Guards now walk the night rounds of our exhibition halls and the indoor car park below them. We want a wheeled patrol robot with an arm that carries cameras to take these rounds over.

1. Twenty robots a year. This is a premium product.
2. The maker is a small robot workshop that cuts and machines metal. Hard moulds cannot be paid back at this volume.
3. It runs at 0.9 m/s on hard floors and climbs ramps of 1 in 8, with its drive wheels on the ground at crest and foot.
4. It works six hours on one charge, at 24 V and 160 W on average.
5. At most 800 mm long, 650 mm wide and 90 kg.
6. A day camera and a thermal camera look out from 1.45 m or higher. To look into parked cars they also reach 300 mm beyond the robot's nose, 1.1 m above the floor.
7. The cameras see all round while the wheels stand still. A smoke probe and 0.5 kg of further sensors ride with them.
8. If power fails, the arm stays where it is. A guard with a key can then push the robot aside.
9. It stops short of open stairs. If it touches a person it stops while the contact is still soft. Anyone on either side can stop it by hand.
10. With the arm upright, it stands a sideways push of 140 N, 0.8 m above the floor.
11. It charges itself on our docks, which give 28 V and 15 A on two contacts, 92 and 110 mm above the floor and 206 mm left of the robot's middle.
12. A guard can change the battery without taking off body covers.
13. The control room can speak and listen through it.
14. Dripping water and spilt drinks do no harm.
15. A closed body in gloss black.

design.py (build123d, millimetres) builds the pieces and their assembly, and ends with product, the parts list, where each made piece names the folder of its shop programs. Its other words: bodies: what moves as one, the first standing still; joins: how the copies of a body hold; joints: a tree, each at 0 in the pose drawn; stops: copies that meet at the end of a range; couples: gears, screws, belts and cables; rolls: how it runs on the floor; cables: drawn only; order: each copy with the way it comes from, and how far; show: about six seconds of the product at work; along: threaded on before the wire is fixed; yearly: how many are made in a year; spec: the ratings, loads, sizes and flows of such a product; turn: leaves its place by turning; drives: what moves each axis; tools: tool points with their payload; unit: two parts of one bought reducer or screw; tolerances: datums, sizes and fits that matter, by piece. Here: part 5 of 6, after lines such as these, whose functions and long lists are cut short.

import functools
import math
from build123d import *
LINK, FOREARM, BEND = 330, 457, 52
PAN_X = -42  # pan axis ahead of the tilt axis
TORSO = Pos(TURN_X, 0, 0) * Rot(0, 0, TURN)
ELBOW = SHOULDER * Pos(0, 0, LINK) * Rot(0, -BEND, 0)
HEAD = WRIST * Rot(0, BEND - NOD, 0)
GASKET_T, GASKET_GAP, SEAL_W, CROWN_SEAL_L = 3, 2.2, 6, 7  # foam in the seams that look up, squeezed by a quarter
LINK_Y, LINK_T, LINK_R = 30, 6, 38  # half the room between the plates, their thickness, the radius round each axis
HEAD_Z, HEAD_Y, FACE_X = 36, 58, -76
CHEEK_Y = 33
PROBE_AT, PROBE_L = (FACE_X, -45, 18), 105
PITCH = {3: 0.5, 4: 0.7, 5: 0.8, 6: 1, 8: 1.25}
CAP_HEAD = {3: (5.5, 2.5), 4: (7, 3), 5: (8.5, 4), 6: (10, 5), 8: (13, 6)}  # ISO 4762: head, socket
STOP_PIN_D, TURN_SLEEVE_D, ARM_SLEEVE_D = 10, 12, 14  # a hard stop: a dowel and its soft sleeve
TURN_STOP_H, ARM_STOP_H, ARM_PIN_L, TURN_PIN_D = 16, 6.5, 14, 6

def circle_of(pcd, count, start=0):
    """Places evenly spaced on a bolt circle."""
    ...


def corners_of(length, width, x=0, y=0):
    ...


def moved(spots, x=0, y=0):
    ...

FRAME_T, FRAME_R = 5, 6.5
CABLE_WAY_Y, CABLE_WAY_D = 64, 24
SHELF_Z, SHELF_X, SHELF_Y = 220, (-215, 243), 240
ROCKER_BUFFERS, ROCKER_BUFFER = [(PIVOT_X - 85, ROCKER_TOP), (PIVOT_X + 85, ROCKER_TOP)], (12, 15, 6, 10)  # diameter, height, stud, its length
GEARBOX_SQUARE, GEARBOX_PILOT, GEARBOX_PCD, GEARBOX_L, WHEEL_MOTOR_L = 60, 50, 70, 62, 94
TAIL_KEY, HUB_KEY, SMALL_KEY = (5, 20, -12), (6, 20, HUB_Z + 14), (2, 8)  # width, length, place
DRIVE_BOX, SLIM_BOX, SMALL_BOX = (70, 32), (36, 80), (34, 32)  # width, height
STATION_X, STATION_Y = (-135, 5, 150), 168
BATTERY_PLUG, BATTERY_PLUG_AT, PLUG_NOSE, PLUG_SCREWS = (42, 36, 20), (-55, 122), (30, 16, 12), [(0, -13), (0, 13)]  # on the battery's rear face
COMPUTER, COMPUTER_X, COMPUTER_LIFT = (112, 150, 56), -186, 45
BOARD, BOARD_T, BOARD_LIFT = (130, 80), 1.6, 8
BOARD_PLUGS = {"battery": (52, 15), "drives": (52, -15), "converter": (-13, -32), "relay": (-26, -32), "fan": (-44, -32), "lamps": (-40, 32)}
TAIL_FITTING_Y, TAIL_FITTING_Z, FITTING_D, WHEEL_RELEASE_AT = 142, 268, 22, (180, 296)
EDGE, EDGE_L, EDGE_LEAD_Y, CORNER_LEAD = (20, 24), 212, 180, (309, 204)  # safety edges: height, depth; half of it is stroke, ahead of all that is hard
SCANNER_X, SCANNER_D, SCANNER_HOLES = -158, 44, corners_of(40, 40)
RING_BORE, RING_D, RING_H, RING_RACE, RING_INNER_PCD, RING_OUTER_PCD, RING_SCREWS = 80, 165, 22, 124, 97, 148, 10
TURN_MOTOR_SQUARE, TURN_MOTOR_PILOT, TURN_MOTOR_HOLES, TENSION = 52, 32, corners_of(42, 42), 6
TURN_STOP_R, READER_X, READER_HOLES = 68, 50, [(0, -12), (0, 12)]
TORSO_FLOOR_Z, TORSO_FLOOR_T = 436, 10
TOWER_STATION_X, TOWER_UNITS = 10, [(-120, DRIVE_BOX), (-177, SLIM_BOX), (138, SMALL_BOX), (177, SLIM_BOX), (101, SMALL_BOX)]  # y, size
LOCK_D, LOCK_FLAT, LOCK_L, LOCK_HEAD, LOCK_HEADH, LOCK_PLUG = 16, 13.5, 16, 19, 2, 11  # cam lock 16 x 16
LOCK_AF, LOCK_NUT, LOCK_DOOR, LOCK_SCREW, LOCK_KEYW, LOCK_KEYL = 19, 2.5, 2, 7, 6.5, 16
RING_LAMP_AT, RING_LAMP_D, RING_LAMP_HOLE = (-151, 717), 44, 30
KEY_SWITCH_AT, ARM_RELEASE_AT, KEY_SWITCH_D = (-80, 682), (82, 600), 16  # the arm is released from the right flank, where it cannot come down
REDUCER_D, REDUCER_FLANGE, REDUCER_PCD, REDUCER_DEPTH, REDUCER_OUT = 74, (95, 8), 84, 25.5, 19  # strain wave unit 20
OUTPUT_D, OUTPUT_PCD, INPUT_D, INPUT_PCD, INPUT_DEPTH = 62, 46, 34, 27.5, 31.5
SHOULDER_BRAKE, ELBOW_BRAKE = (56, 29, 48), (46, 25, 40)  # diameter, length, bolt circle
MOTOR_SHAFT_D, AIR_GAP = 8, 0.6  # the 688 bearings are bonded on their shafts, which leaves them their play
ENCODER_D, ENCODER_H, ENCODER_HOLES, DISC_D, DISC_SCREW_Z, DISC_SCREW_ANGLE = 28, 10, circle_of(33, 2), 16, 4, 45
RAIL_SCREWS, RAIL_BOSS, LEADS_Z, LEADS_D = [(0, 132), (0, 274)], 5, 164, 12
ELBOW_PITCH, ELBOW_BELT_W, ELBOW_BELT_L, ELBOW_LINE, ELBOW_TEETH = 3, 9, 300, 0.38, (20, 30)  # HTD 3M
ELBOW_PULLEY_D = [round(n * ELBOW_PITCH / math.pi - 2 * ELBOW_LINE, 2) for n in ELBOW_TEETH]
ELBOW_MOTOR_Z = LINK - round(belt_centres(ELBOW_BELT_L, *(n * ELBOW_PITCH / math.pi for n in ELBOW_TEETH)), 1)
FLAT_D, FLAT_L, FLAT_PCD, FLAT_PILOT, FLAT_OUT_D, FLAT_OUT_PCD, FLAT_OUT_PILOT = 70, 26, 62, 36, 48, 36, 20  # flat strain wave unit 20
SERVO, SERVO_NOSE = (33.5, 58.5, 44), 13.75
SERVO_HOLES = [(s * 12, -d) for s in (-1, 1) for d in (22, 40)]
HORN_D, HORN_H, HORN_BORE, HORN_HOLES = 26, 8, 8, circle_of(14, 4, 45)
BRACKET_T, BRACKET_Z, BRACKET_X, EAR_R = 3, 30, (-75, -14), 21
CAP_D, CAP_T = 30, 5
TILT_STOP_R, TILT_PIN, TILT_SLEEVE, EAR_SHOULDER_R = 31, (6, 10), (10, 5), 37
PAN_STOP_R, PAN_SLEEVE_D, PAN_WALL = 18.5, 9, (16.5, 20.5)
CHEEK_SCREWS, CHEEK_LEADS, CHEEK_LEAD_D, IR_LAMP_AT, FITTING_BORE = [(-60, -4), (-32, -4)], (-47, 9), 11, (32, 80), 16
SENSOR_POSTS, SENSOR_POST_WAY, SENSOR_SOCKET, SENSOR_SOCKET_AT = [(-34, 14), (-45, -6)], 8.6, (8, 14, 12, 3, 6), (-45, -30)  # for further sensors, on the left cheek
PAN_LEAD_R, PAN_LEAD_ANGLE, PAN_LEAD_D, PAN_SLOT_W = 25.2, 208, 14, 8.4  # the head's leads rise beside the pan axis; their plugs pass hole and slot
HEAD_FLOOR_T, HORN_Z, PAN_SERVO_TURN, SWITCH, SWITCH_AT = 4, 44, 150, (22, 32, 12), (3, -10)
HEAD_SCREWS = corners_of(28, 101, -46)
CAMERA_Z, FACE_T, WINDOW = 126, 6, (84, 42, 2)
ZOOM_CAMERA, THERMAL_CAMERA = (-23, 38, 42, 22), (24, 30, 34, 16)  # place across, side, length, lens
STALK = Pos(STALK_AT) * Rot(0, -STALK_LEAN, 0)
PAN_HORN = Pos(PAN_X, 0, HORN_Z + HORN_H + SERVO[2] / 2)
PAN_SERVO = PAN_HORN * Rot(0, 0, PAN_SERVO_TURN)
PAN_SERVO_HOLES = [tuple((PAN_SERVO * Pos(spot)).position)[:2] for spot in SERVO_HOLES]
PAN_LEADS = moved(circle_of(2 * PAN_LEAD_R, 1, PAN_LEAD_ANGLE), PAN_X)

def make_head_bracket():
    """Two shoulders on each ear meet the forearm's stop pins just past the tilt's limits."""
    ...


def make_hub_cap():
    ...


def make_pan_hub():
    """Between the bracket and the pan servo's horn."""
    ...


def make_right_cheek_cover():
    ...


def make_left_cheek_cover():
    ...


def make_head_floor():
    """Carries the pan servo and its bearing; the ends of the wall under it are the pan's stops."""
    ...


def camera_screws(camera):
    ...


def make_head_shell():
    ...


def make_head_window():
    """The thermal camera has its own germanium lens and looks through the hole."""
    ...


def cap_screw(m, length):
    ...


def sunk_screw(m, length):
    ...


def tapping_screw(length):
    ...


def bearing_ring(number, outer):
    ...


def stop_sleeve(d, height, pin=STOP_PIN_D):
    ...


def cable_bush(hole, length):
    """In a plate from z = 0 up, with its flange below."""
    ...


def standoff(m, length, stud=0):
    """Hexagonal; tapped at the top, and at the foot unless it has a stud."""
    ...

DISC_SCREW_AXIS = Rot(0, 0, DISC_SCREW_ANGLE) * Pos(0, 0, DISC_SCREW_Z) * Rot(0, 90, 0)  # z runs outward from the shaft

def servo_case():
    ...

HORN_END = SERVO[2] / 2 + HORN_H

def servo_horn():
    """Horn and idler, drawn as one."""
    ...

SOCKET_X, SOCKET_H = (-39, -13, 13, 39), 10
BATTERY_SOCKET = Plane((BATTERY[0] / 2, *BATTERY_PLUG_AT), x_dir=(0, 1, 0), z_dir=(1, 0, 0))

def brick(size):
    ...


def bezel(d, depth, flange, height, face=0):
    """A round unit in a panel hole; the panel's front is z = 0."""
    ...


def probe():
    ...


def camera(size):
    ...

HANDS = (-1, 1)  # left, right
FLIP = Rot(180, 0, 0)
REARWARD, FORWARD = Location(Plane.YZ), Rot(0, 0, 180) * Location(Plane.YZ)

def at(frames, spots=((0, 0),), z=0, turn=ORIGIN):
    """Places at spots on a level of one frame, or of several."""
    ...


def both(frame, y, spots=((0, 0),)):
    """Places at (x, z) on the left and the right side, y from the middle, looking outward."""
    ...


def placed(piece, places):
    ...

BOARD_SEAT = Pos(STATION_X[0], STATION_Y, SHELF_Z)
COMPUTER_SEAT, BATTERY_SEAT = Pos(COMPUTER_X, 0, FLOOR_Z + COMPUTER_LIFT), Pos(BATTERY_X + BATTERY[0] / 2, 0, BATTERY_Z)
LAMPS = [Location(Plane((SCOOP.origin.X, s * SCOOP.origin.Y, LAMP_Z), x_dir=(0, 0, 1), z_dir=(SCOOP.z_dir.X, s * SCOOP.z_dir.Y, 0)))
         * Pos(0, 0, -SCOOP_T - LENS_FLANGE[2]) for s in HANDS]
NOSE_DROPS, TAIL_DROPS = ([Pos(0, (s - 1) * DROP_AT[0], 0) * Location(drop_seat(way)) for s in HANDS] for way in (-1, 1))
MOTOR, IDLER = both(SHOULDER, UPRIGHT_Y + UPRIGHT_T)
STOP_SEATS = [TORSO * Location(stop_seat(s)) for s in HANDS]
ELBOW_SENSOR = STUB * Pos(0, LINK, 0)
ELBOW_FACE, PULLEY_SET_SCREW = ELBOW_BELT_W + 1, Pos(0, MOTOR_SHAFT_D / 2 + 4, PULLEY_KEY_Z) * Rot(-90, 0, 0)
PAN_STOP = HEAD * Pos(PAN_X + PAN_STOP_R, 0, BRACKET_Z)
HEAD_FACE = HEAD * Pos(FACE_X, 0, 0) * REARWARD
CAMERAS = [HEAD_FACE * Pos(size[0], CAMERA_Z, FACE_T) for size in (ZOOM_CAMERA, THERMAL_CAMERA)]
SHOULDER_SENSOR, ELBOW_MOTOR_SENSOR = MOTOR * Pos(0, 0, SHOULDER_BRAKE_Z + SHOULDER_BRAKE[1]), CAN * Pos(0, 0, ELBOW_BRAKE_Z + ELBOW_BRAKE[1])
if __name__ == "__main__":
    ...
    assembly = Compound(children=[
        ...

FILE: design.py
        HEAD * make_head_bracket(),  # Head bracket-1
        *placed(make_hub_cap(), both(HEAD, CHEEK_Y)),  # Hub cap
        *placed(sunk_screw(3, 14), at(both(HEAD, CHEEK_Y + CAP_T), HORN_HOLES)),  # Hub cap screw
        HEAD * make_left_cheek_cover(),  # Left cheek cover-1
        HEAD * make_right_cheek_cover(),  # Right cheek cover-1
        *placed(cap_screw(3, 10), both(HEAD, CHEEK_Y + 6, CHEEK_SCREWS)),  # Cheek screw
        *placed(bezel(FITTING_BORE, 12, FITTING_BORE + 2, 2, 12), [HEAD * Pos(FACE_X, s * IR_LAMP_AT[0], IR_LAMP_AT[1]) * FORWARD for s in HANDS]),  # Infrared lamp
        HEAD * Pos(PROBE_AT) * FORWARD * probe(),  # Gas probe-1
        *placed(standoff(4, HEAD_Y - CHEEK_Y, BRACKET_T), both(HEAD, CHEEK_Y, SENSOR_POSTS)[:2]),  # Sensor post
        HEAD * Pos(FACE_X, *SENSOR_SOCKET_AT) * FORWARD * bezel(*SENSOR_SOCKET),  # Sensor socket-1
        HEAD * Pos(PAN_X, 0, BRACKET_Z) * make_pan_hub(),  # Pan hub-1
        *placed(cap_screw(3, 22), at(HEAD, moved(HORN_HOLES, PAN_X), BRACKET_Z - BRACKET_T, FLIP)),  # Pan hub screw
        PAN_STOP * cap_screw(4, 6),  # Pan stop screw-1
        PAN_STOP * stop_sleeve(PAN_SLEEVE_D, 4, CAP_HEAD[4][0]),  # Pan stop sleeve-1
        *placed(cable_bush(PAN_LEAD_D, BRACKET_T), at(HEAD, PAN_LEADS, BRACKET_Z - BRACKET_T)),  # Pan cable bush
        both(HEAD, CHEEK_Y - BRACKET_T, [CHEEK_LEADS])[0] * cable_bush(CHEEK_LEAD_D, BRACKET_T),  # Cheek cable bush-1
        HEAD * Pos(PAN_X, 0, HEAD_Z) * bearing_ring(6804, True),  # Pan bearing outer ring-1
        HEAD * Pos(PAN_X, 0, HEAD_Z) * bearing_ring(6804, False),  # Pan bearing inner ring-1
        HEAD * PAN_SERVO * servo_case(),  # Pan servo-1
        HEAD * PAN_HORN * servo_horn(),  # Pan servo horn-1
        *placed(cap_screw(3, 16), at(HEAD, PAN_SERVO_HOLES, HEAD_Z + 4, FLIP)),  # Pan servo screw
        HEAD * make_head_floor(),  # Head floor-1
        HEAD * Pos(*SWITCH_AT, HEAD_Z + HEAD_FLOOR_T) * brick(SWITCH),  # Head network switch-1
        HEAD * make_head_shell(),  # Head shell-1
        *placed(tapping_screw(9.5), at(HEAD, HEAD_SCREWS, HEAD_Z + 2, FLIP)),  # Head screw
        CAMERAS[0] * camera(ZOOM_CAMERA),  # Zoom camera-1
        CAMERAS[1] * camera(THERMAL_CAMERA),  # Thermal camera-1
        *placed(sunk_screw(3, 8), at(HEAD_FACE, camera_screws(ZOOM_CAMERA) + camera_screws(THERMAL_CAMERA), WINDOW[2], FLIP)),  # Camera screw
        HEAD_FACE * Pos(0, CAMERA_Z, 0) * make_head_window(),  # Head window-1
    ])


# ================================================================ bill of materials, by body: name, copies, what it is
BLACK, BARE, ANODISED = "black paint", "aluminium", "black anodised"
SHEET, PLATE, STRONG_PLATE, STEEL = "aluminium 5052-H32", "aluminium 6061-T6", "aluminium 7075-T6", "steel C45"


def made(material, finish=BARE):
    return {"material": material, "finish": finish}


def standard(name, finish=None):
    return {"bought": name, "finish": finish} if finish else {"bought": name}


def cap(m, length):
    return standard(f"ISO4762 M{m}x{length}", "blackened steel")


def button(m, length):
    return standard(f"ISO7380 M{m}x{length}", "blackened steel")


def sunk(m, length):
    return standard(f"ISO10642 M{m}x{length}", "blackened steel")


def locked(entry, by="thread lock"):
    return entry | {"bought": f"{entry['bought']} with {by}"}


def unit(name, grams, material="aluminium", finish="black paint", threads=(), **more):
    return {"bought": name, "material": material, "finish": finish, "grams": grams, **({"threads": list(threads)} if threads else {}), **more}


def steel_unit(name, grams, threads=(), **more):
    return unit(name, grams, "steel", "bright steel", threads, **more)


def plastic_unit(name, grams, finish="black plastic", threads=()):
    return unit(name, grams, "ABS", finish, threads)


def thread(d, start, end, pitch=None, male=False):
    return {"male": male, "d": d, "pitch": pitch or PITCH[d], "from": list(start), "to": list(end)}


def tapped(spots, m, start, end):
    return [thread(m, (x, y, start), (x, y, end)) for x, y in spots]


def stud(d, length, pitch=None):
    return [thread(d, (0, 0, 0), (0, 0, -length), pitch, True)]


def nut(d, pitch):
    return unit(f"panel nut M{d} x {pitch}", round(d / 3), "brass", "nickel", [thread(d, (0, 0, 0), (0, 0, 4), pitch)])


def hard_buffer(d, height, m, length):
    return unit(f"polyurethane buffer {d} x {height}, 95 Shore A, steel stud M{m} x {length}", 5, "TPU", "black rubber", stud(m, length))


def soft_sleeve(d, length, pin=STOP_PIN_D):
    return unit(f"polyurethane tube {d} x {pin}, 95 Shore A, cut {length} long", round(0.00094 * (d * d - pin * pin) * length, 2), "TPU", "black rubber")


def seal_strip(length):
    return unit(f"self-adhesive EPDM foam strip {SEAL_W} x {GASKET_T}, closed cell, cut {length} long", round(0.003 * length, 2), "foam", "black rubber")


def seal_ring(d):
    return seal_strip(round(math.pi * (d + GASKET_T)))


def nylon_bush(hole, grams):
    return unit(f"nylon cable bush for a hole of {hole} mm", grams, "PA6", "black plastic")


def parallel_key(width, length, *_):
    return steel_unit(f"parallel key DIN 6885 A {width} x {width} x {length}", round(width * width * length * 0.0074, 1))


def small_pulley(teeth, d, grams):
    return unit(f"timing pulley HTD 3M, {teeth} teeth, 9 mm belt, bore 8, keyway", grams, finish=BARE,
                threads=[thread(3, (0, d / 2, ELBOW_FACE / 2), (0, MOTOR_SHAFT_D / 2, ELBOW_FACE / 2))])


COVER, FORMED = made("PA12", BLACK), made("ABS", BLACK)
TAPPING = standard("TAPPING 2.9x9.5", "blackened steel")
END_WASHER = steel_unit("shaft end washer 30 x 8.4 x 3", 15)
BUSH_UNIT = unit("flanged plain bush 20 x 23 x 16.5, flange 30, plastic", 3, "acetal (POM)", "grey plastic")
CASTOR = "swivel castor 75 x 25 polyurethane, 100 high, plate 77 x 67, riveted axle, 75 kg"
CASTOR_PARTS = unit(CASTOR, 225, "zinc steel", "zinc steel"), unit(CASTOR, 120, "zinc steel", "zinc steel"), unit(CASTOR, 87, "rubber", "black rubber")
WHEEL = "wheel 200 x 36, rubber on aluminium, bore 20 H7, keyway, 150 kg"
WHEEL_MOTOR = "brushless gear motor 24 V 150 W 3000 rpm, 12 N m at the output, planetary 30 to 1, hollow shaft 14, with encoder and brake 0.5 N m"
TURN_GEAR_MOTOR = "brushless gear motor 24 V 50 W 3000 rpm, 10 N m at the output, planetary 100 to 1, shaft 12, with encoder and brake 0.1 N m"
SLEWING_BEARING = "crossed roller bearing 80 x 165 x 22, sealed, with bolt holes in both rings, static 50.9 kN"
RING_ENCODER = "absolute magnetic ring encoder 81.5 x 40, 17 bit, with read head"
SHAFT_ENCODER = "absolute magnetic kit encoder 28 mm, bore 8, 14 bit"
ENCODER_PARTS = plastic_unit(SHAFT_ENCODER, 12), steel_unit(SHAFT_ENCODER, 6, [thread(3, *((*circle_of(d, 1, DISC_SCREW_ANGLE)[0], DISC_SCREW_Z) for d in (DISC_D, MOTOR_SHAFT_D)))])
DISC_SCREW, COVER_INSERT = locked(standard("ISO4026 M3x4"), "nylon patch"), standard("INSERT M3x4")
SHOULDER_REDUCER = "strain wave reducer, sealed hollow unit 20, 100 to 1, 40 N m, with crossed roller bearing"
ELBOW_REDUCER = "flat strain wave reducer unit 20, 100 to 1, 28 N m, with crossed roller bearing and input shaft 8"
LARGE_MOTOR, SMALL_MOTOR = "frameless torque motor 70 x 10, 24 V, 0.75 N m, potted", "frameless torque motor 50 x 8, 24 V, 0.25 N m, potted"
LARGE_BRAKE, SMALL_BRAKE = "spring-applied brake 1 N m, 24 V, 56 x 29, with encoder seat", "spring-applied brake 0.5 N m, 24 V, 46 x 25, with encoder seat"
BUS_SERVO = "bus servo 12 V, 3 N m rated, 8 N m stall, metal gears 200 to 1, magnetic encoder, idler bearing"
SERVO_PARTS = (unit(BUS_SERVO, 150, threads=[*tapped(SERVO_HOLES, 3, SERVO[2] / 2, SERVO[2] / 2 - 6), *tapped(SERVO_HOLES, 3, -SERVO[2] / 2, 6 - SERVO[2] / 2)]),
               unit(BUS_SERVO, 15, threads=[*tapped(HORN_HOLES, 3, HORN_END, HORN_END - 7), *tapped(HORN_HOLES, 3, -HORN_END, 7 - HORN_END)]))
DRIVE_SAFETY = "safe torque off, which also cuts its brake output and shorts the windings"
DRIVE_UNIT = "brushless servo drive 24 V, 10 A, 25 A peak, CAN, with braking clamp, limit inputs"
SERVO_DRIVE = unit(f"{DRIVE_UNIT} and {DRIVE_SAFETY}", 280)
WHEEL_DRIVE = unit(f"{DRIVE_UNIT} and safe torque off, which leaves the windings open", 280)
LASER_SCANNER = "laser scanner 12 V, 270 degrees, 10 m, class 1, Ethernet"
STOP_BUTTON = "emergency stop button 22 mm, 2 NC, 30 mm head, twist release, round contact block"
LIT_RING = "ring indicator lamp 30 mm, 24 V 1 W"
DOOR_HINGE = "stop hinge 36 x 24, 90 degrees"
RANGER = plastic_unit("ultrasonic ranger 22 mm, 12 V, 2.5 m", 14)
DROP_UNIT = plastic_unit("time-of-flight distance sensor 18 mm, 10 to 30 V, RS-485, with an output that is shut while it sees the floor within 450 mm", 20)
EDGE_UNIT = unit(f"self-adhesive safety edge {EDGE[0]} x {EDGE[1]} x {EDGE_L}, trips at 25 N and 2 mm, stroke 12 mm, four wires", 55, "rubber EPDM", "black rubber")
CORNER_UNIT = unit("foam safety bumper 24 deep with a black skin, cut to shape, trips at 25 N and 2 mm, stroke 12 mm, with 8.2 kilohm end resistor", 15, "foam", "black plastic")
CAM_LOCK = "cam lock 16 x 16, cam 30, 2 keys, keyed alike"
FOAM = made("foam", "black rubber")
DOCK_UNIT = "charging contact block, two sprung pins 4 mm, 30 A, that go in flush under 10 N, with infrared receiver for the dock's beacon"
SLIP_RING_UNIT = "capsule slip ring 54 x 90, sealed, 2 x 30 A, 2 x 10 A, 12 x 2 A and gigabit Ethernet"
DISC_MAGNET = standard("MAGNET 6x3")

BASE_PARTS = {
    "Frame floor": (1, made(SHEET)), "Left wall": (1, made(SHEET)), "Right wall": (1, made(SHEET)),
    "Front bulkhead": (1, made(SHEET)), "Middle bulkhead": (1, made(SHEET)), "Left shelf": (1, made(SHEET)), "Right shelf": (1, made(SHEET)),
    "Gusset": (4, made(SHEET)), "Battery shelf": (1, made(SHEET)), "Bulkhead cable bush": (2, nylon_bush(CABLE_WAY_D, 0.6)), "Deck nut": (8, standard("CLINCH M6")),
    "Shelf cable bush": (2, nylon_bush(CABLE_WAY_D, 0.6)), "Panel stay": (4, made(SHEET)), "Stay screw": (8, locked(cap(5, 16))),
    "Pivot sleeve": (2, made(PLATE)), "Sleeve screw": (8, locked(cap(5, 16))), "Pivot shaft": (1, made(STEEL, "blackened steel")),
    "Pivot set screw": (2, locked(standard("ISO4026 M5x6"))), "Pivot washer": (2, END_WASHER), "Pivot screw": (2, locked(cap(8, 16))),
    "Rear castor plate": (2, CASTOR_PARTS[0]), "Rear castor screw": (8, locked(button(8, 12))),
    "Battery": (1, plastic_unit("LiFePO4 battery 25.6 V 50 Ah, with BMS protection, thermistor, charge gauge on CAN and a keyed socket", 13000, "blue plastic",
                                [thread(3, *(BATTERY_SOCKET.from_local_coords((*spot, z)) for z in (0, -7))) for spot in PLUG_SCREWS])),
    "Battery plug": (1, plastic_unit("keyed, touch-proof angle plug, 2 poles of 70 A and 4 signal poles", 55, "grey plastic")), "Plug screw": (2, cap(3, 25)),
    "Battery fuse block": (1, plastic_unit("covered fuse block with a minus bar, and fuses of 50, 25 and 5 A", 110, "red plastic")),
    "Main fuse screw": (2, locked(cap(4, 8), "nylon patch")),
    "Charging diode": (1, unit("ideal diode module, two inputs, common return, 36 V 30 A", 190)), "Wall unit screw": (6, locked(cap(4, 8), "nylon patch")),

    "Contactor": (2, plastic_unit("sealed DC contactor 60 A, coil 18 to 32 V, with mirror contact", 110)),
    "Precharge resistor": (1, unit("resistor 22 ohm 25 W in an aluminium case", 14, finish=BARE)), "Resistor screw": (2, locked(cap(3, 8))),
    "Strap pad": (1, unit("self-adhesive EPDM foam pad 36 x 50 x 10, squeezed to 7", 2, "foam", "black rubber")),
    "Battery strap": (1, made("steel DC01", BLACK)), "Strap screw": (2, locked(cap(5, 10))),
    "Computer standoff": (4, steel_unit("hexagon standoff M4 x 45, male and female", 14, [*stud(4, FRAME_T), *tapped([(0, 0)], 4, COMPUTER_LIFT, COMPUTER_LIFT - 9)])),
    "Computer": (1, unit("fanless computer 12 V 35 W, with CAN, Ethernet and inertial unit", 1200)), "Computer screw": (4, locked(cap(4, 10))),
    "Base fan": (1, plastic_unit("fan 80 x 25, 24 V 2 W", 85)), "Base fan screw": (4, cap(4, 30)),
    "Turn servo drive": (1, SERVO_DRIVE), "Wheel servo drive": (2, WHEEL_DRIVE),
    "Converter": (1, unit("DC-DC converter 24 V to 12 V, 10 A", 320)),
    "Safety relay": (1, plastic_unit("configurable two-channel safety relay, 18 to 32 V, 20 inputs, 8 outputs of 2 A, with through terminals", 380, "yellow plastic")),
    "Shelf screw": (10, locked(cap(4, 8), "nylon patch")),  # liquid thread lock would crack the relay's case
    "Board standoff": (4, unit("hexagon standoff M3 x 8, male and female", 2, "brass", "nickel", [*stud(3, 6), *tapped([(0, 0)], 3, BOARD_LIFT, BOARD_LIFT - 7)])),
    "Power board": (1, made("FR4", "green")), "Board screw": (4, cap(3, 8)),
    "Deck plate": (1, made(PLATE)), "Deck screw": (8, cap(6, 20)),
    "Slewing bearing outer ring": (1, steel_unit(SLEWING_BEARING, 1479)), "Slewing bearing screw": (10, cap(5, 25)),
    "Drive plate": (1, made(PLATE)), "Lower hanger screw": (4, locked(button(5, 16))), "Upper hanger screw": (4, locked(button(5, 20))),
    "Hanger": (4, made(STEEL, "blackened steel")), "Slip ring stub": (1, unit(SLIP_RING_UNIT, 120, finish=BARE)),
    "Turn encoder reader": (1, unit(RING_ENCODER, 20, threads=tapped(READER_HOLES, 3, 0, 7))), "Reader screw": (2, locked(cap(3, 12))),
    "Turn stop pin": (1, standard("ISO2338 10x22")), "Turn stop sleeve": (1, soft_sleeve(TURN_SLEEVE_D, TURN_STOP_H)),
    "Turn motor": (1, unit(TURN_GEAR_MOTOR, 1250, threads=tapped(TURN_MOTOR_HOLES, 4, 0, -10))), "Turn motor screw": (4, locked(cap(4, 14))),
    "Turn belt": (1, unit("timing belt HTD 5M, 5 mm pitch, 15 wide, endless, 600 long, 120 teeth", 30, "rubber", "black rubber", flexible=True)),
    "Laser scanner": (1, plastic_unit(LASER_SCANNER, 110, threads=tapped(SCANNER_HOLES, 3, 0, 7))),
    "Scanner window": (1, unit(LASER_SCANNER, 20, "PC", "black plastic")), "Scanner screw": (4, cap(3, 16)), "Scanner seal": (1, seal_ring(SCANNER_D)),
    "Cover post": (6, steel_unit("hexagon standoff M5 x 30, male and female", 12, [*stud(5, 8), *tapped([(0, 0)], 5, 30, 19)])),
    "Left nose cover": (1, COVER), "Right nose cover": (1, COVER), "Nose screw": (4, button(5, 10)), "Nose ranger": (4, RANGER),
    "Left tail cover": (1, COVER), "Right tail cover": (1, COVER), "Tail screw": (4, button(5, 10)), "Tail ranger": (4, RANGER),
    "Nose safety edge": (2, EDGE_UNIT), "Tail safety edge": (2, EDGE_UNIT), "Nose drop sensor": (2, DROP_UNIT), "Tail drop sensor": (2, DROP_UNIT),
    "Left corner bumper": (1, CORNER_UNIT), "Right corner bumper": (1, CORNER_UNIT), "Side ranger": (2, plastic_unit("ultrasonic ranger 8 mm, 12 V, 1.2 m, beam of 140 degrees", 3)),
    "Nose gasket": (1, FOAM), "Front deck gasket": (1, FOAM), "Rear deck gasket": (1, FOAM), "Tail gasket": (1, FOAM),
    "Battery hatch": (1, made(SHEET, BLACK)), "Hatch insert": (4, standard("INSERT M4x6")), "Hatch screw": (4, button(4, 10)),
    "Dock contact block": (1, plastic_unit(DOCK_UNIT, 25)), "Dock contact": (2, unit(DOCK_UNIT, 3, "brass", "brass")), "Dock screw": (2, TAPPING),
    "Wheel release switch": (1, unit("key switch 16 mm, 1 NO, 2 NC, 5 A", 25, threads=stud(KEY_SWITCH_D, 12, 1))), "Wheel release nut": (1, nut(KEY_SWITCH_D, 1)),
    "Tail lamp lens": (2, made("PETG", "#e0200c plastic")), "Lamp board": (2, made("FR4", "white")), "Lamp screw": (4, TAPPING),
    "Charging socket": (1, unit("charging socket 22 mm, keyed, 2 poles of 30 A and 2 pilot poles", 35, threads=stud(FITTING_D, 12, 1.5))),
    "Isolator": (1, plastic_unit("battery isolator switch 22 mm, 63 A", 70, threads=stud(FITTING_D, 12, 1.5))), "Tail fitting nut": (2, nut(FITTING_D, 1.5)),
    "Left side panel": (1, FORMED), "Right side panel": (1, FORMED), "Panel block": (6, made("PA12", "black plastic")), "Panel screw": (6, button(5, 12)),
    "Left deck cover": (1, FORMED), "Right deck cover": (1, FORMED), "Deck cover screw": (6, button(5, 10)),
}
ROCKER_PARTS = {
    "Rocker": (2, made(PLATE, ANODISED)), "Rocker boss": (2, made(PLATE)), "Boss screw": (8, locked(cap(5, 20))), "Inner bush": (2, BUSH_UNIT), "Outer bush": (2, BUSH_UNIT),
    "Rocker buffer": (4, hard_buffer(*ROCKER_BUFFER)), "Castor foot": (2, made(SHEET)), "Foot screw": (4, locked(cap(6, 35))),
    "Front castor plate": (2, CASTOR_PARTS[0]), "Front castor screw": (8, locked(button(8, 12))),
    "Wheel motor": (2, unit(WHEEL_MOTOR, 2150, threads=tapped(circle_of(GEARBOX_PCD, 4, 45), 5, 0, -12))),
    "Bearing housing": (2, made(PLATE)), "Gearbox screw": (8, locked(cap(5, 30))),
    "Inboard bearing outer ring": (2, standard("BEARING 6004")), "Outboard bearing outer ring": (2, standard("BEARING 6004")),
}
WHEEL_PARTS = {
    "Wheel motor output": (2, steel_unit(WHEEL_MOTOR, 90)), "Wheel shaft": (2, made(STEEL, "bright steel")),
    "Inboard bearing inner ring": (2, standard("BEARING 6004")), "Outboard bearing inner ring": (2, standard("BEARING 6004")),
    "Wheel circlip": (2, unit("shaft circlip DIN 471 20 x 1.2, groove 19 x 1.3", 1.3, "spring steel", "blackened steel")),
    "Gearbox key": (2, parallel_key(*TAIL_KEY)), "Wheel key": (2, parallel_key(*HUB_KEY)),
    "Wheel hub": (2, unit(WHEEL, 720)), "Tyre": (2, unit(WHEEL, 380, "rubber", "black rubber")), "Wheel washer": (2, END_WASHER), "Wheel screw": (2, locked(cap(8, 16))),
}
CASTOR_MOVING_PARTS = {f"{end} castor {part}": (2, entry) for end in ("Front", "Rear") for part, entry in zip(("fork", "wheel"), CASTOR_PARTS[1:])}
PINION_PARTS = {
    "Turn motor shaft": (1, steel_unit(TURN_GEAR_MOTOR, 55)), "Turn pulley set screw": (1, locked(standard("ISO4026 M5x6"))),
    "Turn motor pulley": (1, unit("flanged timing pulley HTD 5M, 24 teeth, 15 mm belt, bore 12 with keyway", 59, finish=BARE, threads=[thread(5, (0, 13.5, -5.5), (0, 6, -5.5))])),
}
TORSO_PARTS = {
    "Slewing bearing inner ring": (1, steel_unit(SLEWING_BEARING, 1121, tapped(circle_of(RING_INNER_PCD, RING_SCREWS), 5, RING_H, 0))),
    "Turn pulley": (1, made(PLATE)), "Turn pulley screw": (10, cap(5, 35)), "Turn pulley pin": (1, standard("ISO2338 6x24")),
    "Slip ring": (1, unit(SLIP_RING_UNIT, 380, finish=BARE)), "Slip ring screw": (3, locked(cap(3, 10))),
    "Turn encoder ring": (1, unit(RING_ENCODER, 130, finish=BARE)), "Neck": (1, made(PLATE, ANODISED)), "Neck screw": (10, cap(5, 20)),
    "Torso floor": (1, made(PLATE, ANODISED)), "Torso floor screw": (8, cap(6, 20)), "Drive upright": (1, made(PLATE, ANODISED)), "Idler upright": (1, made(PLATE, ANODISED)),
    "Upright dowel": (4, standard("ISO2338 5x16")), "Upright screw": (4, cap(6, 20)), "Brace": (2, made(SHEET)), "Brace screw": (8, cap(5, 16)),
    "Shoulder servo drive": (1, SERVO_DRIVE), "Intercom": (1, unit("network intercom 12 V, amplifier 2 x 10 W, microphone input", 260)),
    "Head converter": (1, unit("DC-DC converter 18 to 36 V to 12 V, 5 A", 160)), "Servo converter": (1, unit("DC-DC converter 18 to 36 V to 12 V, 8 A", 170)),
    "Torso fuse block": (1, plastic_unit("covered terminal block with 8 blade fuses and 20 through terminals", 190)), "Fuse block screw": (2, locked(cap(4, 8), "nylon patch")),
    "Router": (1, unit("industrial wireless router 12 V 6 W, 4 Ethernet ports with fused passive PoE, 2 RS-485 ports, outside aerial", 290)),
    "Tower unit screw": (10, locked(cap(4, 10))),
    "Shoulder reducer housing": (1, steel_unit(SHOULDER_REDUCER, 938)), "Shoulder reducer screw": (12, cap(3, 16)),
    "Shoulder stator": (1, unit(LARGE_MOTOR, 195, "steel", "copper")), "Shoulder motor housing": (1, made(PLATE, ANODISED)), "Shoulder housing screw": (6, cap(4, 14)),
    "Shoulder motor bearing outer ring": (1, standard("BEARING 6800")), "Shoulder brake screw": (3, cap(3, 35)),
    "Shoulder brake": (1, steel_unit(LARGE_BRAKE, 305, tapped(ENCODER_HOLES, 3, SHOULDER_BRAKE[1], SHOULDER_BRAKE[1] - 6))),
    "Shoulder motor encoder": (1, ENCODER_PARTS[0]), "Shoulder motor encoder screw": (2, cap(3, 14)),
    "Shoulder idler bearing outer ring": (1, standard("BEARING 6804")), "Shoulder stop": (1, made(PLATE, ANODISED)), "Shoulder stop screw": (3, cap(6, 30)),
    "Shoulder encoder": (1, ENCODER_PARTS[0]), "Shoulder encoder screw": (2, cap(3, 14)),
    "Chest panel": (1, COVER), "Back panel": (1, COVER), "Slot grommet": (1, unit("slit rubber grommet for a 30 mm hole, four ways", 7, "rubber EPDM", "black rubber")),
    "Middle panel screw": (4, button(4, 16)), "Shoulder seal": (2, seal_ring(REDUCER_FLANGE[0])), "Slot gasket": (2, FOAM), "Crown seal": (2, seal_strip(CROWN_SEAL_L)), "Tower gasket": (2, FOAM),
    "Left tower shell": (1, COVER), "Right tower shell": (1, COVER), "Tower screw": (8, button(4, 16)),
    "Left cowl": (1, COVER), "Right cowl": (1, COVER), "Cowl screw": (4, TAPPING),
    "Stalk": (1, made(PLATE, ANODISED)), "Stalk screw": (1, button(4, 12)), "Microphone": (1, unit("electret microphone capsule 9.7 x 5", 1)),
    "Emergency stop": (2, plastic_unit(STOP_BUTTON, 45, threads=stud(FITTING_D, 12, 1.5))), "Emergency stop nut": (2, nut(FITTING_D, 1.5)),
    "Rear emergency stop": (1, plastic_unit(STOP_BUTTON, 45, threads=stud(FITTING_D, 12, 1.5))), "Rear emergency stop nut": (1, nut(FITTING_D, 1.5)),
    "Ring lamp": (1, plastic_unit(LIT_RING, 25, threads=stud(RING_LAMP_HOLE, 12, 1.5))), "Ring lamp lens": (1, unit(LIT_RING, 2, "PC", "#ff4a14 plastic")),
    "Ring lamp nut": (1, nut(RING_LAMP_HOLE, 1.5)),
    "Reset switch": (1, unit("key switch 16 mm, spring return, 1 NO", 25, threads=stud(KEY_SWITCH_D, 12, 1))), "Reset switch nut": (1, nut(KEY_SWITCH_D, 1)),
    "Arm release switch": (1, unit("key switch 16 mm, spring return, 1 NO, 2 NC, 5 A", 25, threads=stud(KEY_SWITCH_D, 12, 1))), "Arm release nut": (1, nut(KEY_SWITCH_D, 1)),
    "Door switch": (2, plastic_unit("reed switch 6 x 20, 1 NO", 2)),
    "Aerial": (1, unit("whip aerial 290 long, bulkhead thread 1/4-36", 22, "steel", threads=stud(6.35, 12, 0.7))),
    "Aerial nut": (1, unit("bulkhead nut 1/4-36", 1, "brass", "nickel", [thread(6.35, (0, 0, 0), (0, 0, 4), 0.7)])),
    "Tower hinge leaf": (4, unit(DOOR_HINGE, 8, "zinc")), "Tower hinge screw": (8, TAPPING), "Tower magnet": (2, DISC_MAGNET),
    "Pod": (1, COVER), "Apron": (1, COVER), "Well screw": (4, cap(4, 20)), "Pod grille": (2, made("steel DC01", BLACK)),
    "Speaker": (2, unit("speaker 42 mm, 4 ohm, 5 W", 45, "steel")), "Pod fan": (1, plastic_unit("fan 40 x 10, 12 V 1 W", 15)),
    "Pod fan screw": (2, standard("TAPPING 2.9x16")),
}
DOOR_PARTS = {
    "Door hinge leaf": (4, unit(DOOR_HINGE, 7, "zinc")), "Door hinge screw": (8, TAPPING), "Door magnet": (4, DISC_MAGNET),
    "Door lock barrel": (2, unit(CAM_LOCK, 11.6, "zinc", threads=stud(LOCK_D, LOCK_L, 1))),
    "Door lock nut": (2, unit(CAM_LOCK, 2.2, "zinc steel", "zinc steel", [thread(LOCK_D, (0, 0, -LOCK_DOOR), (0, 0, -LOCK_DOOR - LOCK_NUT), 1)])),
}
LOCK_PLUGS = {"Door lock plug": (2, unit(CAM_LOCK, 16.5, "zinc"))}
STOP_HEADS = {"Emergency stop head": (2, plastic_unit(STOP_BUTTON, 10, "red plastic"))}
REAR_STOP_HEAD = {"Rear emergency stop head": (1, plastic_unit(STOP_BUTTON, 10, "red plastic"))}
DOORS = {"Left door": (1, COVER), "Right door": (1, COVER)}
SHOULDER_ROTOR_PARTS = {
    "Shoulder reducer input": (1, steel_unit(SHOULDER_REDUCER, 120, tapped(circle_of(INPUT_PCD, 6), 3, -INPUT_DEPTH, 4.5 - INPUT_DEPTH))),
    "Shoulder rotor shaft": (1, made(STEEL, "bright steel")), "Rotor shaft screw": (6, locked(cap(3, 20))), "Shoulder rotor": (1, steel_unit(LARGE_MOTOR, 72)),
    "Shoulder motor bearing inner ring": (1, standard("BEARING 6800")), "Shoulder brake key": (1, parallel_key(*SMALL_KEY)),
    "Shoulder brake disc": (1, steel_unit(LARGE_BRAKE, 25)), "Shoulder motor encoder disc": (1, ENCODER_PARTS[1]),
    "Shoulder motor encoder set screw": (1, DISC_SCREW),
}
LINK_PARTS = {
    "Shoulder reducer output": (1, steel_unit(SHOULDER_REDUCER, 276, tapped(circle_of(OUTPUT_PCD, 8), 4, REDUCER_OUT, REDUCER_OUT - 6))),
    "Shoulder hub": (1, made(STRONG_PLATE, ANODISED)), "Drive link plate": (1, made(STRONG_PLATE, BLACK)), "Shoulder output screw": (8, locked(cap(4, 22))),
    "Idler link plate": (1, made(STRONG_PLATE, BLACK)), "Idler stub": (1, made(STEEL, "bright steel")), "Idler stub screw": (4, cap(4, 14)),
    "Arm stop pin": (2, standard("ISO2338 10x14")), "Arm stop sleeve": (2, soft_sleeve(ARM_SLEEVE_D, ARM_STOP_H)), "Link cable bush": (1, nylon_bush(LEADS_D, 0.3)),
    "Shoulder idler bearing inner ring": (1, standard("BEARING 6804")), "Shoulder encoder disc": (1, ENCODER_PARTS[1]),
    "Shoulder encoder set screw": (1, DISC_SCREW),
    "Link spacer": (4, made(PLATE)), "Link spacer screw": (8, locked(sunk(4, 14))),
    "Link cover": (1, COVER), "Link front cover": (1, COVER), "Link rail cover": (2, COVER), "Rail screw": (4, cap(3, 10)),
    "Link cover insert": (4, COVER_INSERT), "Link cover screw": (4, sunk(3, 10)),
    "Elbow servo drive": (1, unit(f"miniature brushless servo drive 24 V, 5 A, 15 A peak, CAN, with {DRIVE_SAFETY}", 60)),
    "Elbow servo drive screw": (2, locked(cap(3, 8))),
    "Elbow motor housing": (1, made(PLATE, ANODISED)), "Elbow motor screw": (4, locked(cap(3, 12))), "Elbow stator": (1, unit(SMALL_MOTOR, 84, "steel", "copper")),
    "Elbow motor bearing outer ring": (2, standard("BEARING 688")), "Elbow motor cap": (1, made(PLATE, ANODISED)), "Elbow cap screw": (4, cap(3, 12)),
    "Elbow brake": (1, steel_unit(SMALL_BRAKE, 180, tapped(ENCODER_HOLES, 3, ELBOW_BRAKE[1], ELBOW_BRAKE[1] - 6))), "Elbow brake screw": (3, cap(3, 30)),
    "Elbow motor encoder": (1, ENCODER_PARTS[0]), "Elbow motor encoder screw": (2, cap(3, 14)),
    "Elbow belt": (1, unit("timing belt HTD 3M, 3 mm pitch, 9 wide, endless, 300 long, 100 teeth", 6, "rubber", "black rubber", flexible=True)),
    "Elbow reducer housing": (1, steel_unit(ELBOW_REDUCER, 458, tapped(circle_of(FLAT_PCD, 8, 22.5), 3, 0, 8))), "Elbow reducer screw": (8, sunk(3, 12)),
    "Elbow idler bearing outer ring": (1, standard("BEARING 6803")),
    "Elbow encoder": (1, ENCODER_PARTS[0]), "Elbow encoder screw": (2, cap(3, 14)),
}
ELBOW_ROTOR_PARTS = {
    "Elbow rotor": (1, steel_unit(SMALL_MOTOR, 30)), "Elbow rotor shaft": (1, made(STEEL, "bright steel")), "Elbow motor bearing inner ring": (2, standard("BEARING 688")),
    "Elbow key": (2, parallel_key(*SMALL_KEY)), "Elbow brake disc": (1, steel_unit(SMALL_BRAKE, 12)), "Elbow motor encoder disc": (1, ENCODER_PARTS[1]),
    "Elbow motor encoder set screw": (1, DISC_SCREW),
    "Elbow motor pulley": (1, small_pulley(ELBOW_TEETH[0], ELBOW_PULLEY_D[0], 8)), "Motor pulley set screw": (1, locked(standard("ISO4026 M3x4"))),
}
ELBOW_INPUT_PARTS = {
    "Elbow reducer input": (1, steel_unit(ELBOW_REDUCER, 12)), "Elbow input pulley": (1, small_pulley(ELBOW_TEETH[1], ELBOW_PULLEY_D[1], 15)),
    "Input pulley set screw": (1, locked(standard("ISO4026 M3x4"))),
}
FOREARM_PARTS = {
    "Elbow reducer output": (1, steel_unit(ELBOW_REDUCER, 180, tapped(circle_of(FLAT_OUT_PCD, 8), 4, LINK_Y, LINK_Y - 9))),
    "Elbow hub": (1, made(STRONG_PLATE, ANODISED)), "Elbow output screw": (8, locked(sunk(4, 35))),
    "Elbow idler bearing inner ring": (1, standard("BEARING 6803")), "Elbow encoder disc": (1, ENCODER_PARTS[1]),
    "Elbow encoder set screw": (1, DISC_SCREW),
    "Left forearm plate": (1, made(STRONG_PLATE, BLACK)), "Right forearm plate": (1, made(STRONG_PLATE, BLACK)),
    "Forearm root": (1, made(PLATE, ANODISED)), "Forearm root screw": (6, locked(sunk(4, 14))),
    "Forearm spacer": (3, made(PLATE)), "Forearm spacer screw": (6, locked(sunk(4, 14))), "Forearm cover": (1, COVER), "Forearm belly cover": (1, COVER),
    "Forearm cover insert": (6, COVER_INSERT), "Forearm cover screw": (6, standard("ISO10642 M3x10", "zinc steel")),
    "Tilt servo": (1, SERVO_PARTS[0]), "Tilt servo screw": (8, sunk(3, 10)),
    "Tilt wave spring": (2, unit("wave spring washer 35 x 28 x 0.6, three waves, free height 2.7, 150 N at 1.5", 1.6, "stainless spring steel 301", "bright steel", flexible=True)),
    "Friction ring": (2, made("PA12", "black plastic")), "Tilt stop pin": (2, standard("ISO2338 6x10")), "Tilt stop sleeve": (2, soft_sleeve(*TILT_SLEEVE, TILT_PIN[0])),
}
BRACKET_PARTS = {
    "Tilt servo horn": (1, SERVO_PARTS[1]), "Head bracket": (1, made(SHEET, ANODISED)), "Hub cap": (2, made(PLATE, ANODISED)), "Hub cap screw": (8, locked(sunk(3, 14))),
    "Left cheek cover": (1, COVER), "Right cheek cover": (1, COVER), "Cheek screw": (4, cap(3, 10)),
    "Gas probe": (1, plastic_unit("smoke and toxic gas probe 25 x 105, 12 V, RS-485", 45)),
    "Sensor post": (2, steel_unit("hexagon standoff M4 x 25, male and female, with thread lock", 8, [*stud(4, BRACKET_T), *tapped([(0, 0)], 4, 25, 16)])),
    "Sensor socket": (1, plastic_unit("sealed panel socket 8 mm, 4 poles, with cap", 5)),
    "Cheek cable bush": (1, nylon_bush(CHEEK_LEAD_D, 0.15)), "Pan cable bush": (1, nylon_bush(PAN_LEAD_D, 0.2)),
    "Pan stop screw": (1, locked(cap(4, 6))), "Pan stop sleeve": (1, soft_sleeve(PAN_SLEEVE_D, 4, CAP_HEAD[4][0])),
    "Pan hub": (1, made(PLATE)), "Pan hub screw": (4, locked(cap(3, 22))), "Pan bearing inner ring": (1, standard("BEARING 6804")), "Pan servo horn": (1, SERVO_PARTS[1]),
}
HEAD_PARTS = {
    "Pan bearing outer ring": (1, standard("BEARING 6804")), "Pan servo": (1, SERVO_PARTS[0]), "Pan servo screw": (4, cap(3, 16)),
    "Head floor": (1, COVER), "Head shell": (1, COVER), "Head screw": (4, TAPPING),
    **{name: (1, unit(what, grams, threads=tapped(corners_of(size[1] - 8, size[1] - 8)[::3], 3, 0, 6))) for name, what, grams, size in (
        ("Zoom camera", "network zoom camera module 12 V 3 W, with a switched output for night lighting", 90, ZOOM_CAMERA), ("Thermal camera", "network thermal camera module 12 V 1 W", 45, THERMAL_CAMERA))},
    "Camera screw": (4, sunk(3, 8)), "Head window": (1, made("acrylic", "clear")),
    "Infrared lamp": (2, unit("infrared LED illuminator 16 mm, sealed behind its own window, 12 V 1 W", 6)),
    "Head network switch": (1, plastic_unit("miniature Ethernet switch, 3 ports, 12 V by passive PoE, which it passes on; plugs of 1.25 mm pitch", 10)),
}
BILL = (BASE_PARTS | ROCKER_PARTS | WHEEL_PARTS | CASTOR_MOVING_PARTS | PINION_PARTS | TORSO_PARTS | STOP_HEADS | REAR_STOP_HEAD | DOORS | DOOR_PARTS | LOCK_PLUGS
        | SHOULDER_ROTOR_PARTS | LINK_PARTS | ELBOW_ROTOR_PARTS | ELBOW_INPUT_PARTS | FOREARM_PARTS | BRACKET_PARTS | HEAD_PARTS)


def every(*names):
    return [f"{name}-{k + 1}" for name in names for k in range(BILL[name][0])]


def half(k, *names):
    """The first (0) or second (1) half of the copies: left or right, front or rear."""
    return [copy for name in names for copy in every(name)[k * BILL[name][0] // 2:(k + 1) * BILL[name][0] // 2]]


def joined(how, *pairs):
    """Each copy of the first piece to its share of the second."""
    return [[copy, every(b)[k * BILL[b][0] // BILL[a][0]], how] for a, b in pairs for k, copy in enumerate(every(a))]


def joined_by_side(how, *pairs):
    """Copies on each side to the left or right piece of that name."""
    return [[copy, f"{side} {b}-1", how] for a, b in pairs for k, side in enumerate(SIDES) for copy in half(k, a)]


def point(frame, x=0, y=0, z=0):
    return [round(v, 3) for v in (frame * Pos(x, y, z)).position]


def way(frame, x=0, y=0, z=0):
    return [round(v, 6) for v in (frame * Pos(x, y, z)).position - frame.position]


def opposite(direction):
    return [-v for v in direction]


SIDES = ("Left", "Right")
UP, DOWN, FRONT, REAR, OUT = [0, 0, 1], [0, 0, -1], [-1, 0, 0], [1, 0, 0], ([0, -1, 0], [0, 1, 0])
AHEAD, BEHIND, LEFT, RIGHT = way(TORSO, x=-1), way(TORSO, x=1), way(TORSO, y=-1), way(TORSO, y=1)  # as the torso stands
ASIDE = (LEFT, RIGHT)
CROWN, CHIN, GAZE = way(HEAD, z=1), way(HEAD, z=-1), way(HEAD, x=-1)

# ================================================================ order of assembly
def put(copies, direction=None, travel=700):
    """One step; a piece's name stands for all its copies."""
    names = [copies] if isinstance(copies, str) else copies
    step = {"put": [copy for name in names for copy in (every(name) if name in BILL else [name])]}
    return step | {"from": direction, "travel": travel} if direction else step


def steer(copies, *moves):
    """A step with several moves, each a direction and a length, from its place outward."""
    return put(copies) | {"path": [[round(v * length, 3) for v in direction] for direction, length in moves]}


def fit(name, steps, direction, travel=700):
    """A group that is built aside and then fitted."""
    return [{"group": name, "steps": steps}, put(f"@{name}", direction, travel)]


def rings(name):
    return f"{name} outer ring", f"{name} inner ring"


def encoder_steps(name, seat):
    direction, sideways = way(seat, z=1), way(seat * DISC_SCREW_AXIS, z=1)
    return [put([name, f"{name} disc"], direction), put(f"{name} screw", direction), steer(f"{name} set screw", (sideways, 16), (direction, 300))]


def running_gear_steps(k):
    side, out, inward, keyside = SIDES[k].lower(), OUT[k], OUT[1 - k], (REAR, FRONT)[k]

    def own(direction, *names):
        return put(half(k, *names), direction)
    shaft = [own(None, "Wheel shaft"), own(inward, *rings("Outboard bearing"))]  # each bearing is pressed on by its inner ring, and slides in the housing
    axle = [own(None, "Bearing housing"), *fit(f"{side} shaft", shaft, out), own(inward, *rings("Inboard bearing")),
            own(inward, "Wheel circlip"), own(keyside, "Gearbox key", "Wheel key")]
    rocker = [own(None, "Rocker"), own(inward, "Rocker boss"), own(out, "Boss screw"), own(inward, "Inner bush"), own(out, "Outer bush"), own(UP, "Rocker buffer"),
              own(DOWN, "Castor foot"), own(UP, "Foot screw"), own(DOWN, "Front castor plate", "Front castor fork", "Front castor wheel"), own(DOWN, "Front castor screw"),
              *fit(f"{side} axle", axle, out), own(inward, "Wheel motor", "Wheel motor output"), own(out, "Gearbox screw")]
    return [own(DOWN, "Rear castor plate", "Rear castor fork", "Rear castor wheel"), own(DOWN, "Rear castor screw"), *fit(f"{side} rocker", rocker, out),
            own(out, "Pivot washer"), own(out, "Pivot screw"), own(out, "Wheel hub", "Tyre"), own(out, "Wheel washer"), own(out, "Wheel screw"),
            own(out, "Panel stay"), own(UP, "Stay screw")]


def base_cover_steps(k):
    side, out, lamp = SIDES[k], OUT[k], way(LAMPS[k], z=-1)
    nose = [put(f"{side} nose cover"), put(half(k, "Nose ranger", "Nose safety edge"), FRONT), steer(half(k, "Nose drop sensor"), (way(NOSE_DROPS[k], z=-1), 30), (REAR, 300))]
    fittings = ([put(["Charging socket", "Dock contact block", "Dock contact"], REAR), put("Dock screw", REAR)],
                [put(["Isolator", "Wheel release switch"], REAR), put("Wheel release nut", FRONT)])[k]
    tail = [put(f"{side} tail cover"), put([half(k, "Tail ranger")[1], *half(k, "Tail safety edge", "Hatch insert")], REAR), *fittings, put(half(k, "Tail fitting nut"), FRONT),
            steer(half(k, "Tail drop sensor"), (way(TAIL_DROPS[k], z=-1), 30), (FRONT, 300)), *(put(half(k, name), lamp) for name in ("Tail lamp lens", "Lamp board", "Lamp screw"))]
    tail.append(put([f"{side} corner bumper", *half(k, "Side ranger")], out))
    if side == "Right":
        nose.append(put("Nose gasket", OUT[0]))
        tail.append(put("Tail gasket", OUT[0]))
    panel = [put(f"{side} side panel"), put(half(k, "Panel block"), OUT[1 - k])]
    # the halves come from the sides, and their screws draw them onto the gaskets
    return [*fit(f"{side} nose", nose, out), put(half(k, "Nose screw"), out), *fit(f"{side} tail", tail, out), put(half(k, "Tail screw"), out),
            *fit(f"{side} side", panel, out), put(half(k, "Panel screw"), UP)]


def tower_steps(k):
    side, out, inward, stop = SIDES[k], ASIDE[k], ASIDE[1 - k], way(STOP_SEATS[k], z=1)
    stalk = way(TORSO * STALK, z=1)
    fittings = ([put(["Ring lamp", "Ring lamp lens"], BEHIND), put("Reset switch", BEHIND), steer(["Ring lamp nut", "Reset switch nut"], (AHEAD, 30), (inward, 300)),
                 put("Stalk", stalk), put("Stalk screw", inward), put("Microphone", stalk)],
                [put("Aerial", UP), put("Aerial nut", DOWN), put("Arm release switch", out), put("Arm release nut", inward),
                 put(["Rear emergency stop", "Rear emergency stop head"], BEHIND), steer("Rear emergency stop nut", (AHEAD, 45), (inward, 300))])[k]
    door = [put(f"{side} door"), put(half(k, "Door magnet"), inward), put(half(k, "Door hinge leaf", "Tower hinge leaf"), out), put(half(k, "Door hinge screw"), out)]
    lock = [put(half(k, "Door lock barrel"), out), put(half(k, "Door lock nut"), inward), put(half(k, "Door lock plug"), inward)]  # the cam goes on last, from inside
    shell = [put(f"{side} tower shell"), put(f"{side} cowl", UP), put(half(k, "Cowl screw"), DOWN), put(half(k, "Tower magnet", "Door switch"), out),
             put(half(k, "Emergency stop", "Emergency stop head"), stop), steer(half(k, "Emergency stop nut"), (opposite(stop), 45), (inward, 300)), *fittings,
             *fit(f"{side} door", door, out), put(half(k, "Tower hinge screw"), out), *lock, put(half(k, "Tower gasket"), inward)]
    return fit(f"{side} tower", shell, out)


FRAME_STEPS = [
    put("Frame floor"), put(["Left wall", "Right wall"], UP), put("Deck nut", DOWN), put(["Front bulkhead", "Middle bulkhead"], UP), put("Battery shelf", REAR),
    *(put(copies, OUT[k]) for k, side in enumerate(SIDES) for copies in (half(k, "Gusset"), f"{side} shelf", half(k, "Pivot sleeve"))),
    put("Pivot shaft", OUT[0]), *(steer(half(k, "Sleeve screw"), (OUT[1 - k], 30), (UP, 400)) for k in (0, 1)),
    steer("Pivot set screw", (UP, 20), (REAR, 100), (DOWN, 200)), put("Bulkhead cable bush", FRONT), steer("Shelf cable bush", (UP, 20), (OUT[1], 300)),
    put("Charging diode", OUT[0]), put(every("Wall unit screw")[:2], OUT[0]),
    put(["Contactor", "Precharge resistor"], OUT[1]), put([*every("Wall unit screw")[2:], "Resistor screw"], OUT[1]),
    put("Battery fuse block", UP), steer("Main fuse screw", (OUT[0], 60), (UP, 300)),
]
ELECTRICS_STEPS = [
    put("Computer standoff", UP), put("Computer", UP), put("Computer screw", UP), put("Base fan", FRONT), put("Base fan screw", FRONT),
    put(["Turn servo drive", "Wheel servo drive", "Converter", "Safety relay", "Board standoff"], UP), put("Power board", UP), put(["Shelf screw", "Board screw"], UP),
]
BATTERY_STEPS = [  # through the hatch, with the covers on
    put("Battery", REAR), *fit("battery strap", [put("Battery strap"), put("Strap pad", DOWN)], REAR), steer("Strap screw", (UP, 20), (REAR, 300)),
    put("Battery plug", REAR), put("Plug screw", REAR),
]
TURN_DRIVE_STEPS = [
    put("Drive plate"), put(["Turn motor", "Turn motor shaft"], DOWN), put("Turn motor screw", UP), put("Turn motor pulley", UP), put("Turn pulley set screw", OUT[1]),
    put("Turn stop pin", UP), put("Turn stop sleeve", UP), steer("Turn belt", (FRONT, 20), (UP, 100)),
]
DECK_STEPS = [
    put("Deck plate"), put(rings("Slewing bearing"), UP), put("Slewing bearing screw", UP), put("Turn pulley", DOWN), put("Turn pulley screw", DOWN),
    put(["Turn pulley pin", "Turn encoder ring"], DOWN), put(["Laser scanner", "Scanner window"], UP), put("Scanner screw", DOWN), put(["Cover post", "Scanner seal"], UP),
    put(["Slip ring", "Slip ring stub"], UP), put("Slip ring screw", UP), put("Hanger", DOWN), put("Upper hanger screw", UP),
    # the belt comes up with the drive, over the large pulley, which has no flange; it is then tensioned in the motor's slots
    *fit("turn drive", TURN_DRIVE_STEPS, DOWN), put("Lower hanger screw", DOWN),
    put("Turn encoder reader", OUT[1]), put("Reader screw", DOWN),  # set against a feeler of 0.3
]
ELBOW_MOTOR_STEPS = [
    put("Elbow motor housing"), put(half(0, *rings("Elbow motor bearing")), RIGHT), put("Elbow stator", RIGHT), put("Elbow rotor shaft", RIGHT), put("Elbow rotor", RIGHT),
    *fit("elbow motor cap", [put("Elbow motor cap"), put(half(1, *rings("Elbow motor bearing")), LEFT)], RIGHT), put("Elbow cap screw", RIGHT), put("Elbow key", AHEAD),
    put(["Elbow brake", "Elbow brake disc"], RIGHT), put("Elbow brake screw", RIGHT), *encoder_steps("Elbow motor encoder", ELBOW_MOTOR_SENSOR),
]
LINK_STEPS = [
    put("Drive link plate"), put(["Elbow reducer housing", "Elbow reducer input", "Elbow reducer output"], RIGHT), put("Elbow reducer screw", LEFT),
    *fit("elbow motor", ELBOW_MOTOR_STEPS, RIGHT), put("Elbow motor screw", LEFT), put("Elbow input pulley", LEFT), put("Input pulley set screw", UP),
    # the belt goes on with the motor's pulley, over the other, which has no flange; it is then tensioned in the motor's slots
    *fit("elbow belt", [put("Elbow motor pulley"), steer("Elbow belt", (DOWN, LINK - ELBOW_MOTOR_Z - 5), (LEFT, 100))], LEFT), steer("Motor pulley set screw", (UP, 20), (LEFT, 100)),
    put(["Elbow servo drive", "Link spacer"], RIGHT), put("Elbow servo drive screw", RIGHT), put(half(0, "Link spacer screw"), LEFT),
    put(half(0, "Link rail cover"), LEFT), put(half(0, "Rail screw"), LEFT),
]
FOREARM_STEPS = [
    put("Forearm root"), put("Elbow hub", RIGHT), put("Left forearm plate", LEFT), put(["Forearm spacer", "Tilt servo", "Tilt servo horn"], RIGHT), put("Right forearm plate", RIGHT),
    *(put(half(k, *names), ASIDE[k]) for k in (0, 1)
      for names in (["Forearm root screw", "Forearm spacer screw", "Tilt servo screw", "Tilt stop pin"], ["Tilt stop sleeve"])),
    put(rings("Elbow idler bearing"), RIGHT),
]
IDLER_PLATE_STEPS = [
    put("Idler link plate"), put("Link cable bush", LEFT), put("Idler stub", RIGHT), put("Idler stub screw", RIGHT), put(rings("Shoulder idler bearing"), RIGHT),
    *(put(half(k, name), side) for k, side in enumerate((RIGHT, LEFT)) for name in ("Arm stop pin", "Arm stop sleeve")),
]
ARM_STEPS = [
    put("Drive upright"), put(["Shoulder reducer housing", "Shoulder reducer output", "Shoulder reducer input"], RIGHT), put("Shoulder reducer screw", RIGHT),
    put(half(0, "Shoulder seal"), RIGHT),
    *fit("shoulder rotor", [put("Shoulder rotor shaft"), put("Shoulder rotor", LEFT), put(rings("Shoulder motor bearing"), LEFT)], LEFT), put("Rotor shaft screw", LEFT),
    *fit("shoulder motor", [put("Shoulder motor housing"), put("Shoulder stator", RIGHT)], LEFT),
    put("Shoulder housing screw", LEFT), put("Shoulder brake key", BEHIND), put(["Shoulder brake", "Shoulder brake disc"], LEFT), put("Shoulder brake screw", LEFT),
    *encoder_steps("Shoulder motor encoder", SHOULDER_SENSOR), put("Shoulder hub", RIGHT), *fit("lower link", LINK_STEPS, RIGHT), put("Shoulder output screw", RIGHT),
    *fit("forearm", FOREARM_STEPS, RIGHT), put("Elbow output screw", RIGHT),
    *fit("idler plate", IDLER_PLATE_STEPS, RIGHT), put(half(1, "Link spacer screw"), RIGHT), *encoder_steps("Elbow encoder", ELBOW_SENSOR),
    put(half(1, "Link rail cover"), RIGHT), put(half(1, "Rail screw"), RIGHT),
    # the four covers go on last, and come off the finished arm by their own screws
    *(step for name, inserts, direction in (("Link cover", half(0, "Link cover insert"), BEHIND), ("Link front cover", half(1, "Link cover insert"), AHEAD),
                                            ("Forearm cover", half(0, "Forearm cover insert"), way(ELBOW, x=1)), ("Forearm belly cover", half(1, "Forearm cover insert"), way(ELBOW, x=-1)))
      for step in fit(name.lower(), [put(name), put(inserts, LEFT)], direction, 90)),
    put(["Link cover screw", "Forearm cover screw"], LEFT),
    *(put(half(k, name), ASIDE[k]) for k in (0, 1) for name in ("Tilt wave spring", "Friction ring")),
]
UPPER_BODY_STEPS = [
    put("Neck"), put("Torso floor", UP), put("Torso floor screw", UP), put(half(0, "Upright dowel"), UP), *fit("arm", ARM_STEPS, UP), put(half(0, "Upright screw"), DOWN),
    *fit("idler upright", [put("Idler upright"), put("Shoulder stop", LEFT), put("Shoulder stop screw", LEFT), put(half(1, "Shoulder seal"), LEFT)], RIGHT),
    put(half(1, "Upright screw"), DOWN), put(half(1, "Upright dowel"), DOWN), *encoder_steps("Shoulder encoder", IDLER),
    put(["Shoulder servo drive", "Intercom"], LEFT), put(["Head converter", "Router", "Servo converter"], RIGHT),
    steer(every("Tower unit screw")[:4], (UP, 100), (LEFT, 300)), steer(every("Tower unit screw")[4:], (UP, 100), (RIGHT, 300)),
    put("Torso fuse block", RIGHT), put("Fuse block screw", RIGHT),
]
POD_STEPS = [
    put("Pod"), *(put(half(k, "Pod grille"), ASIDE[k]) for k in (0, 1)), *(steer(half(k, "Speaker"), (ASIDE[1 - k], 8), (AHEAD, 200)) for k in (0, 1)),
    put("Pod fan", AHEAD), put("Pod fan screw", AHEAD),
]
HEAD_SHELL_STEPS = [put("Head shell"), steer(["Zoom camera", "Thermal camera"], (opposite(GAZE), 7), (CHIN, 200)), put("Camera screw", GAZE),
                    put(["Head window", "Infrared lamp"], GAZE)]
HEAD_STEPS = [
    put("Head floor"), *fit("pan hub", [put("Pan hub"), put(rings("Pan bearing"), CROWN)], CHIN), put(["Pan servo", "Pan servo horn", "Head network switch"], CROWN),
    put("Pan servo screw", CHIN), *fit("head shell", HEAD_SHELL_STEPS, CROWN), put("Head screw", CHIN),
    *fit("head bracket", [put("Head bracket"), put("Pan stop screw", CROWN), put("Pan stop sleeve", CROWN), put("Pan cable bush", CHIN),
                          steer("Cheek cable bush", (RIGHT, 8), (GAZE, 100)), put("Sensor post", LEFT)], CHIN), put("Pan hub screw", CHIN),
]

ORDER = [
    *FRAME_STEPS, *running_gear_steps(0), *running_gear_steps(1), *ELECTRICS_STEPS, *fit("deck", DECK_STEPS, UP), put("Deck screw", UP),
    *base_cover_steps(0), *base_cover_steps(1), put("Left deck cover", OUT[0]),
    *fit("right deck cover", [put("Right deck cover"), put(["Front deck gasket", "Rear deck gasket"], OUT[0])], OUT[1]), put("Deck cover screw", UP),
    *BATTERY_STEPS, *fit("hatch", [put("Battery hatch"), put(every("Tail ranger")[::2], REAR)], REAR), put("Hatch screw", REAR),
    *fit("upper body", UPPER_BODY_STEPS, UP), steer("Neck screw", (UP, 130), (AHEAD, 500)),
    *(put(half(k, name), direction) for k, direction in enumerate((AHEAD, BEHIND)) for name in ("Brace", "Brace screw")),
    *fit("chest panel", [put("Chest panel"), put(["Slot gasket", "Crown seal"], BEHIND)], AHEAD), put(half(0, "Middle panel screw"), AHEAD),
    put("Slot grommet", BEHIND), put("Back panel", BEHIND), put(half(1, "Middle panel screw"), BEHIND),
    *tower_steps(0), *tower_steps(1), put(half(0, "Tower screw"), AHEAD), put(half(1, "Tower screw"), BEHIND),
    put("Apron", AHEAD), put(half(0, "Well screw"), AHEAD), *fit("pod", POD_STEPS, BEHIND), put(half(1, "Well screw"), BEHIND),
    *fit("head", HEAD_STEPS, CROWN),
    *(put(copies, ASIDE[k]) for k, side in enumerate(SIDES) for copies in (half(k, "Hub cap"), half(k, "Hub cap screw"), f"{side} cheek cover", half(k, "Cheek screw"))),
    put(["Gas probe", "Sensor socket"], GAZE),
]

# ================================================================ cables
def cable(d, *runs, finish="black rubber"):
    """Straight legs between corners, bent to four diameters where there is room; a run is a body, its frame and corners in that frame."""
    marks = [(body, Vector(point(frame, *spot))) for body, frame, *spots in runs for spot in spots]
    legs = [b - a for (_, a), (_, b) in zip(marks, marks[1:])]
    reach = [0, *(4 * d * math.tan(math.radians(u.get_angle(v)) / 2) for u, v in zip(legs, legs[1:])), 0]
    share = [min(1, 0.98 * leg.length / (a + b or 1)) for leg, a, b in zip(legs, reach, reach[1:])]
    through = [(*marks[0], legs[0])]
    for k, (body, corner) in enumerate(marks[1:-1]):
        back = reach[k + 1] * min(share[k:k + 2])
        through += [(body, corner + leg.normalized() * way * back, leg) for leg, way in ((legs[k], -1), (legs[k + 1], 1))]
    through.append((*marks[-1], legs[-1]))
    return {"d": d, "finish": finish, "through": [[body, [round(v, 2) for v in spot], [round(v, 3) for v in leg.normalized()]] for body, spot, leg in through]}


def rising(place, height):
    """A lead that leaves a socket upward and turns at that height."""
    x, y, z = place
    return [(x, y, z), (x, y, height)]


def falling(place, height):
    return rising(place, height)[::-1]


def shelf_socket(hand, station, k, dx=0):
    return STATION_X[station] + SOCKET_X[k] + dx, hand * (STATION_Y - DRIVE_BOX[0] / 2 + 10), SHELF_Z + DRIVE_BOX[1] + SOCKET_H


def tower_socket(station, k, dx=0):
    y, (width, height) = TOWER_UNITS[station]
    return TOWER_STATION_X + SOCKET_X[k] + dx, y - math.copysign(width / 2 - 10, y), TORSO_FLOOR_Z + height + SOCKET_H


def plug(name, dy=0):
    x, y = BOARD_PLUGS[name]
    return point(BOARD_SEAT, x, y + dy, BOARD_LIFT + BOARD_T)


def port(hand, x):
    return point(COMPUTER_SEAT, x, hand * 62, COMPUTER[2])
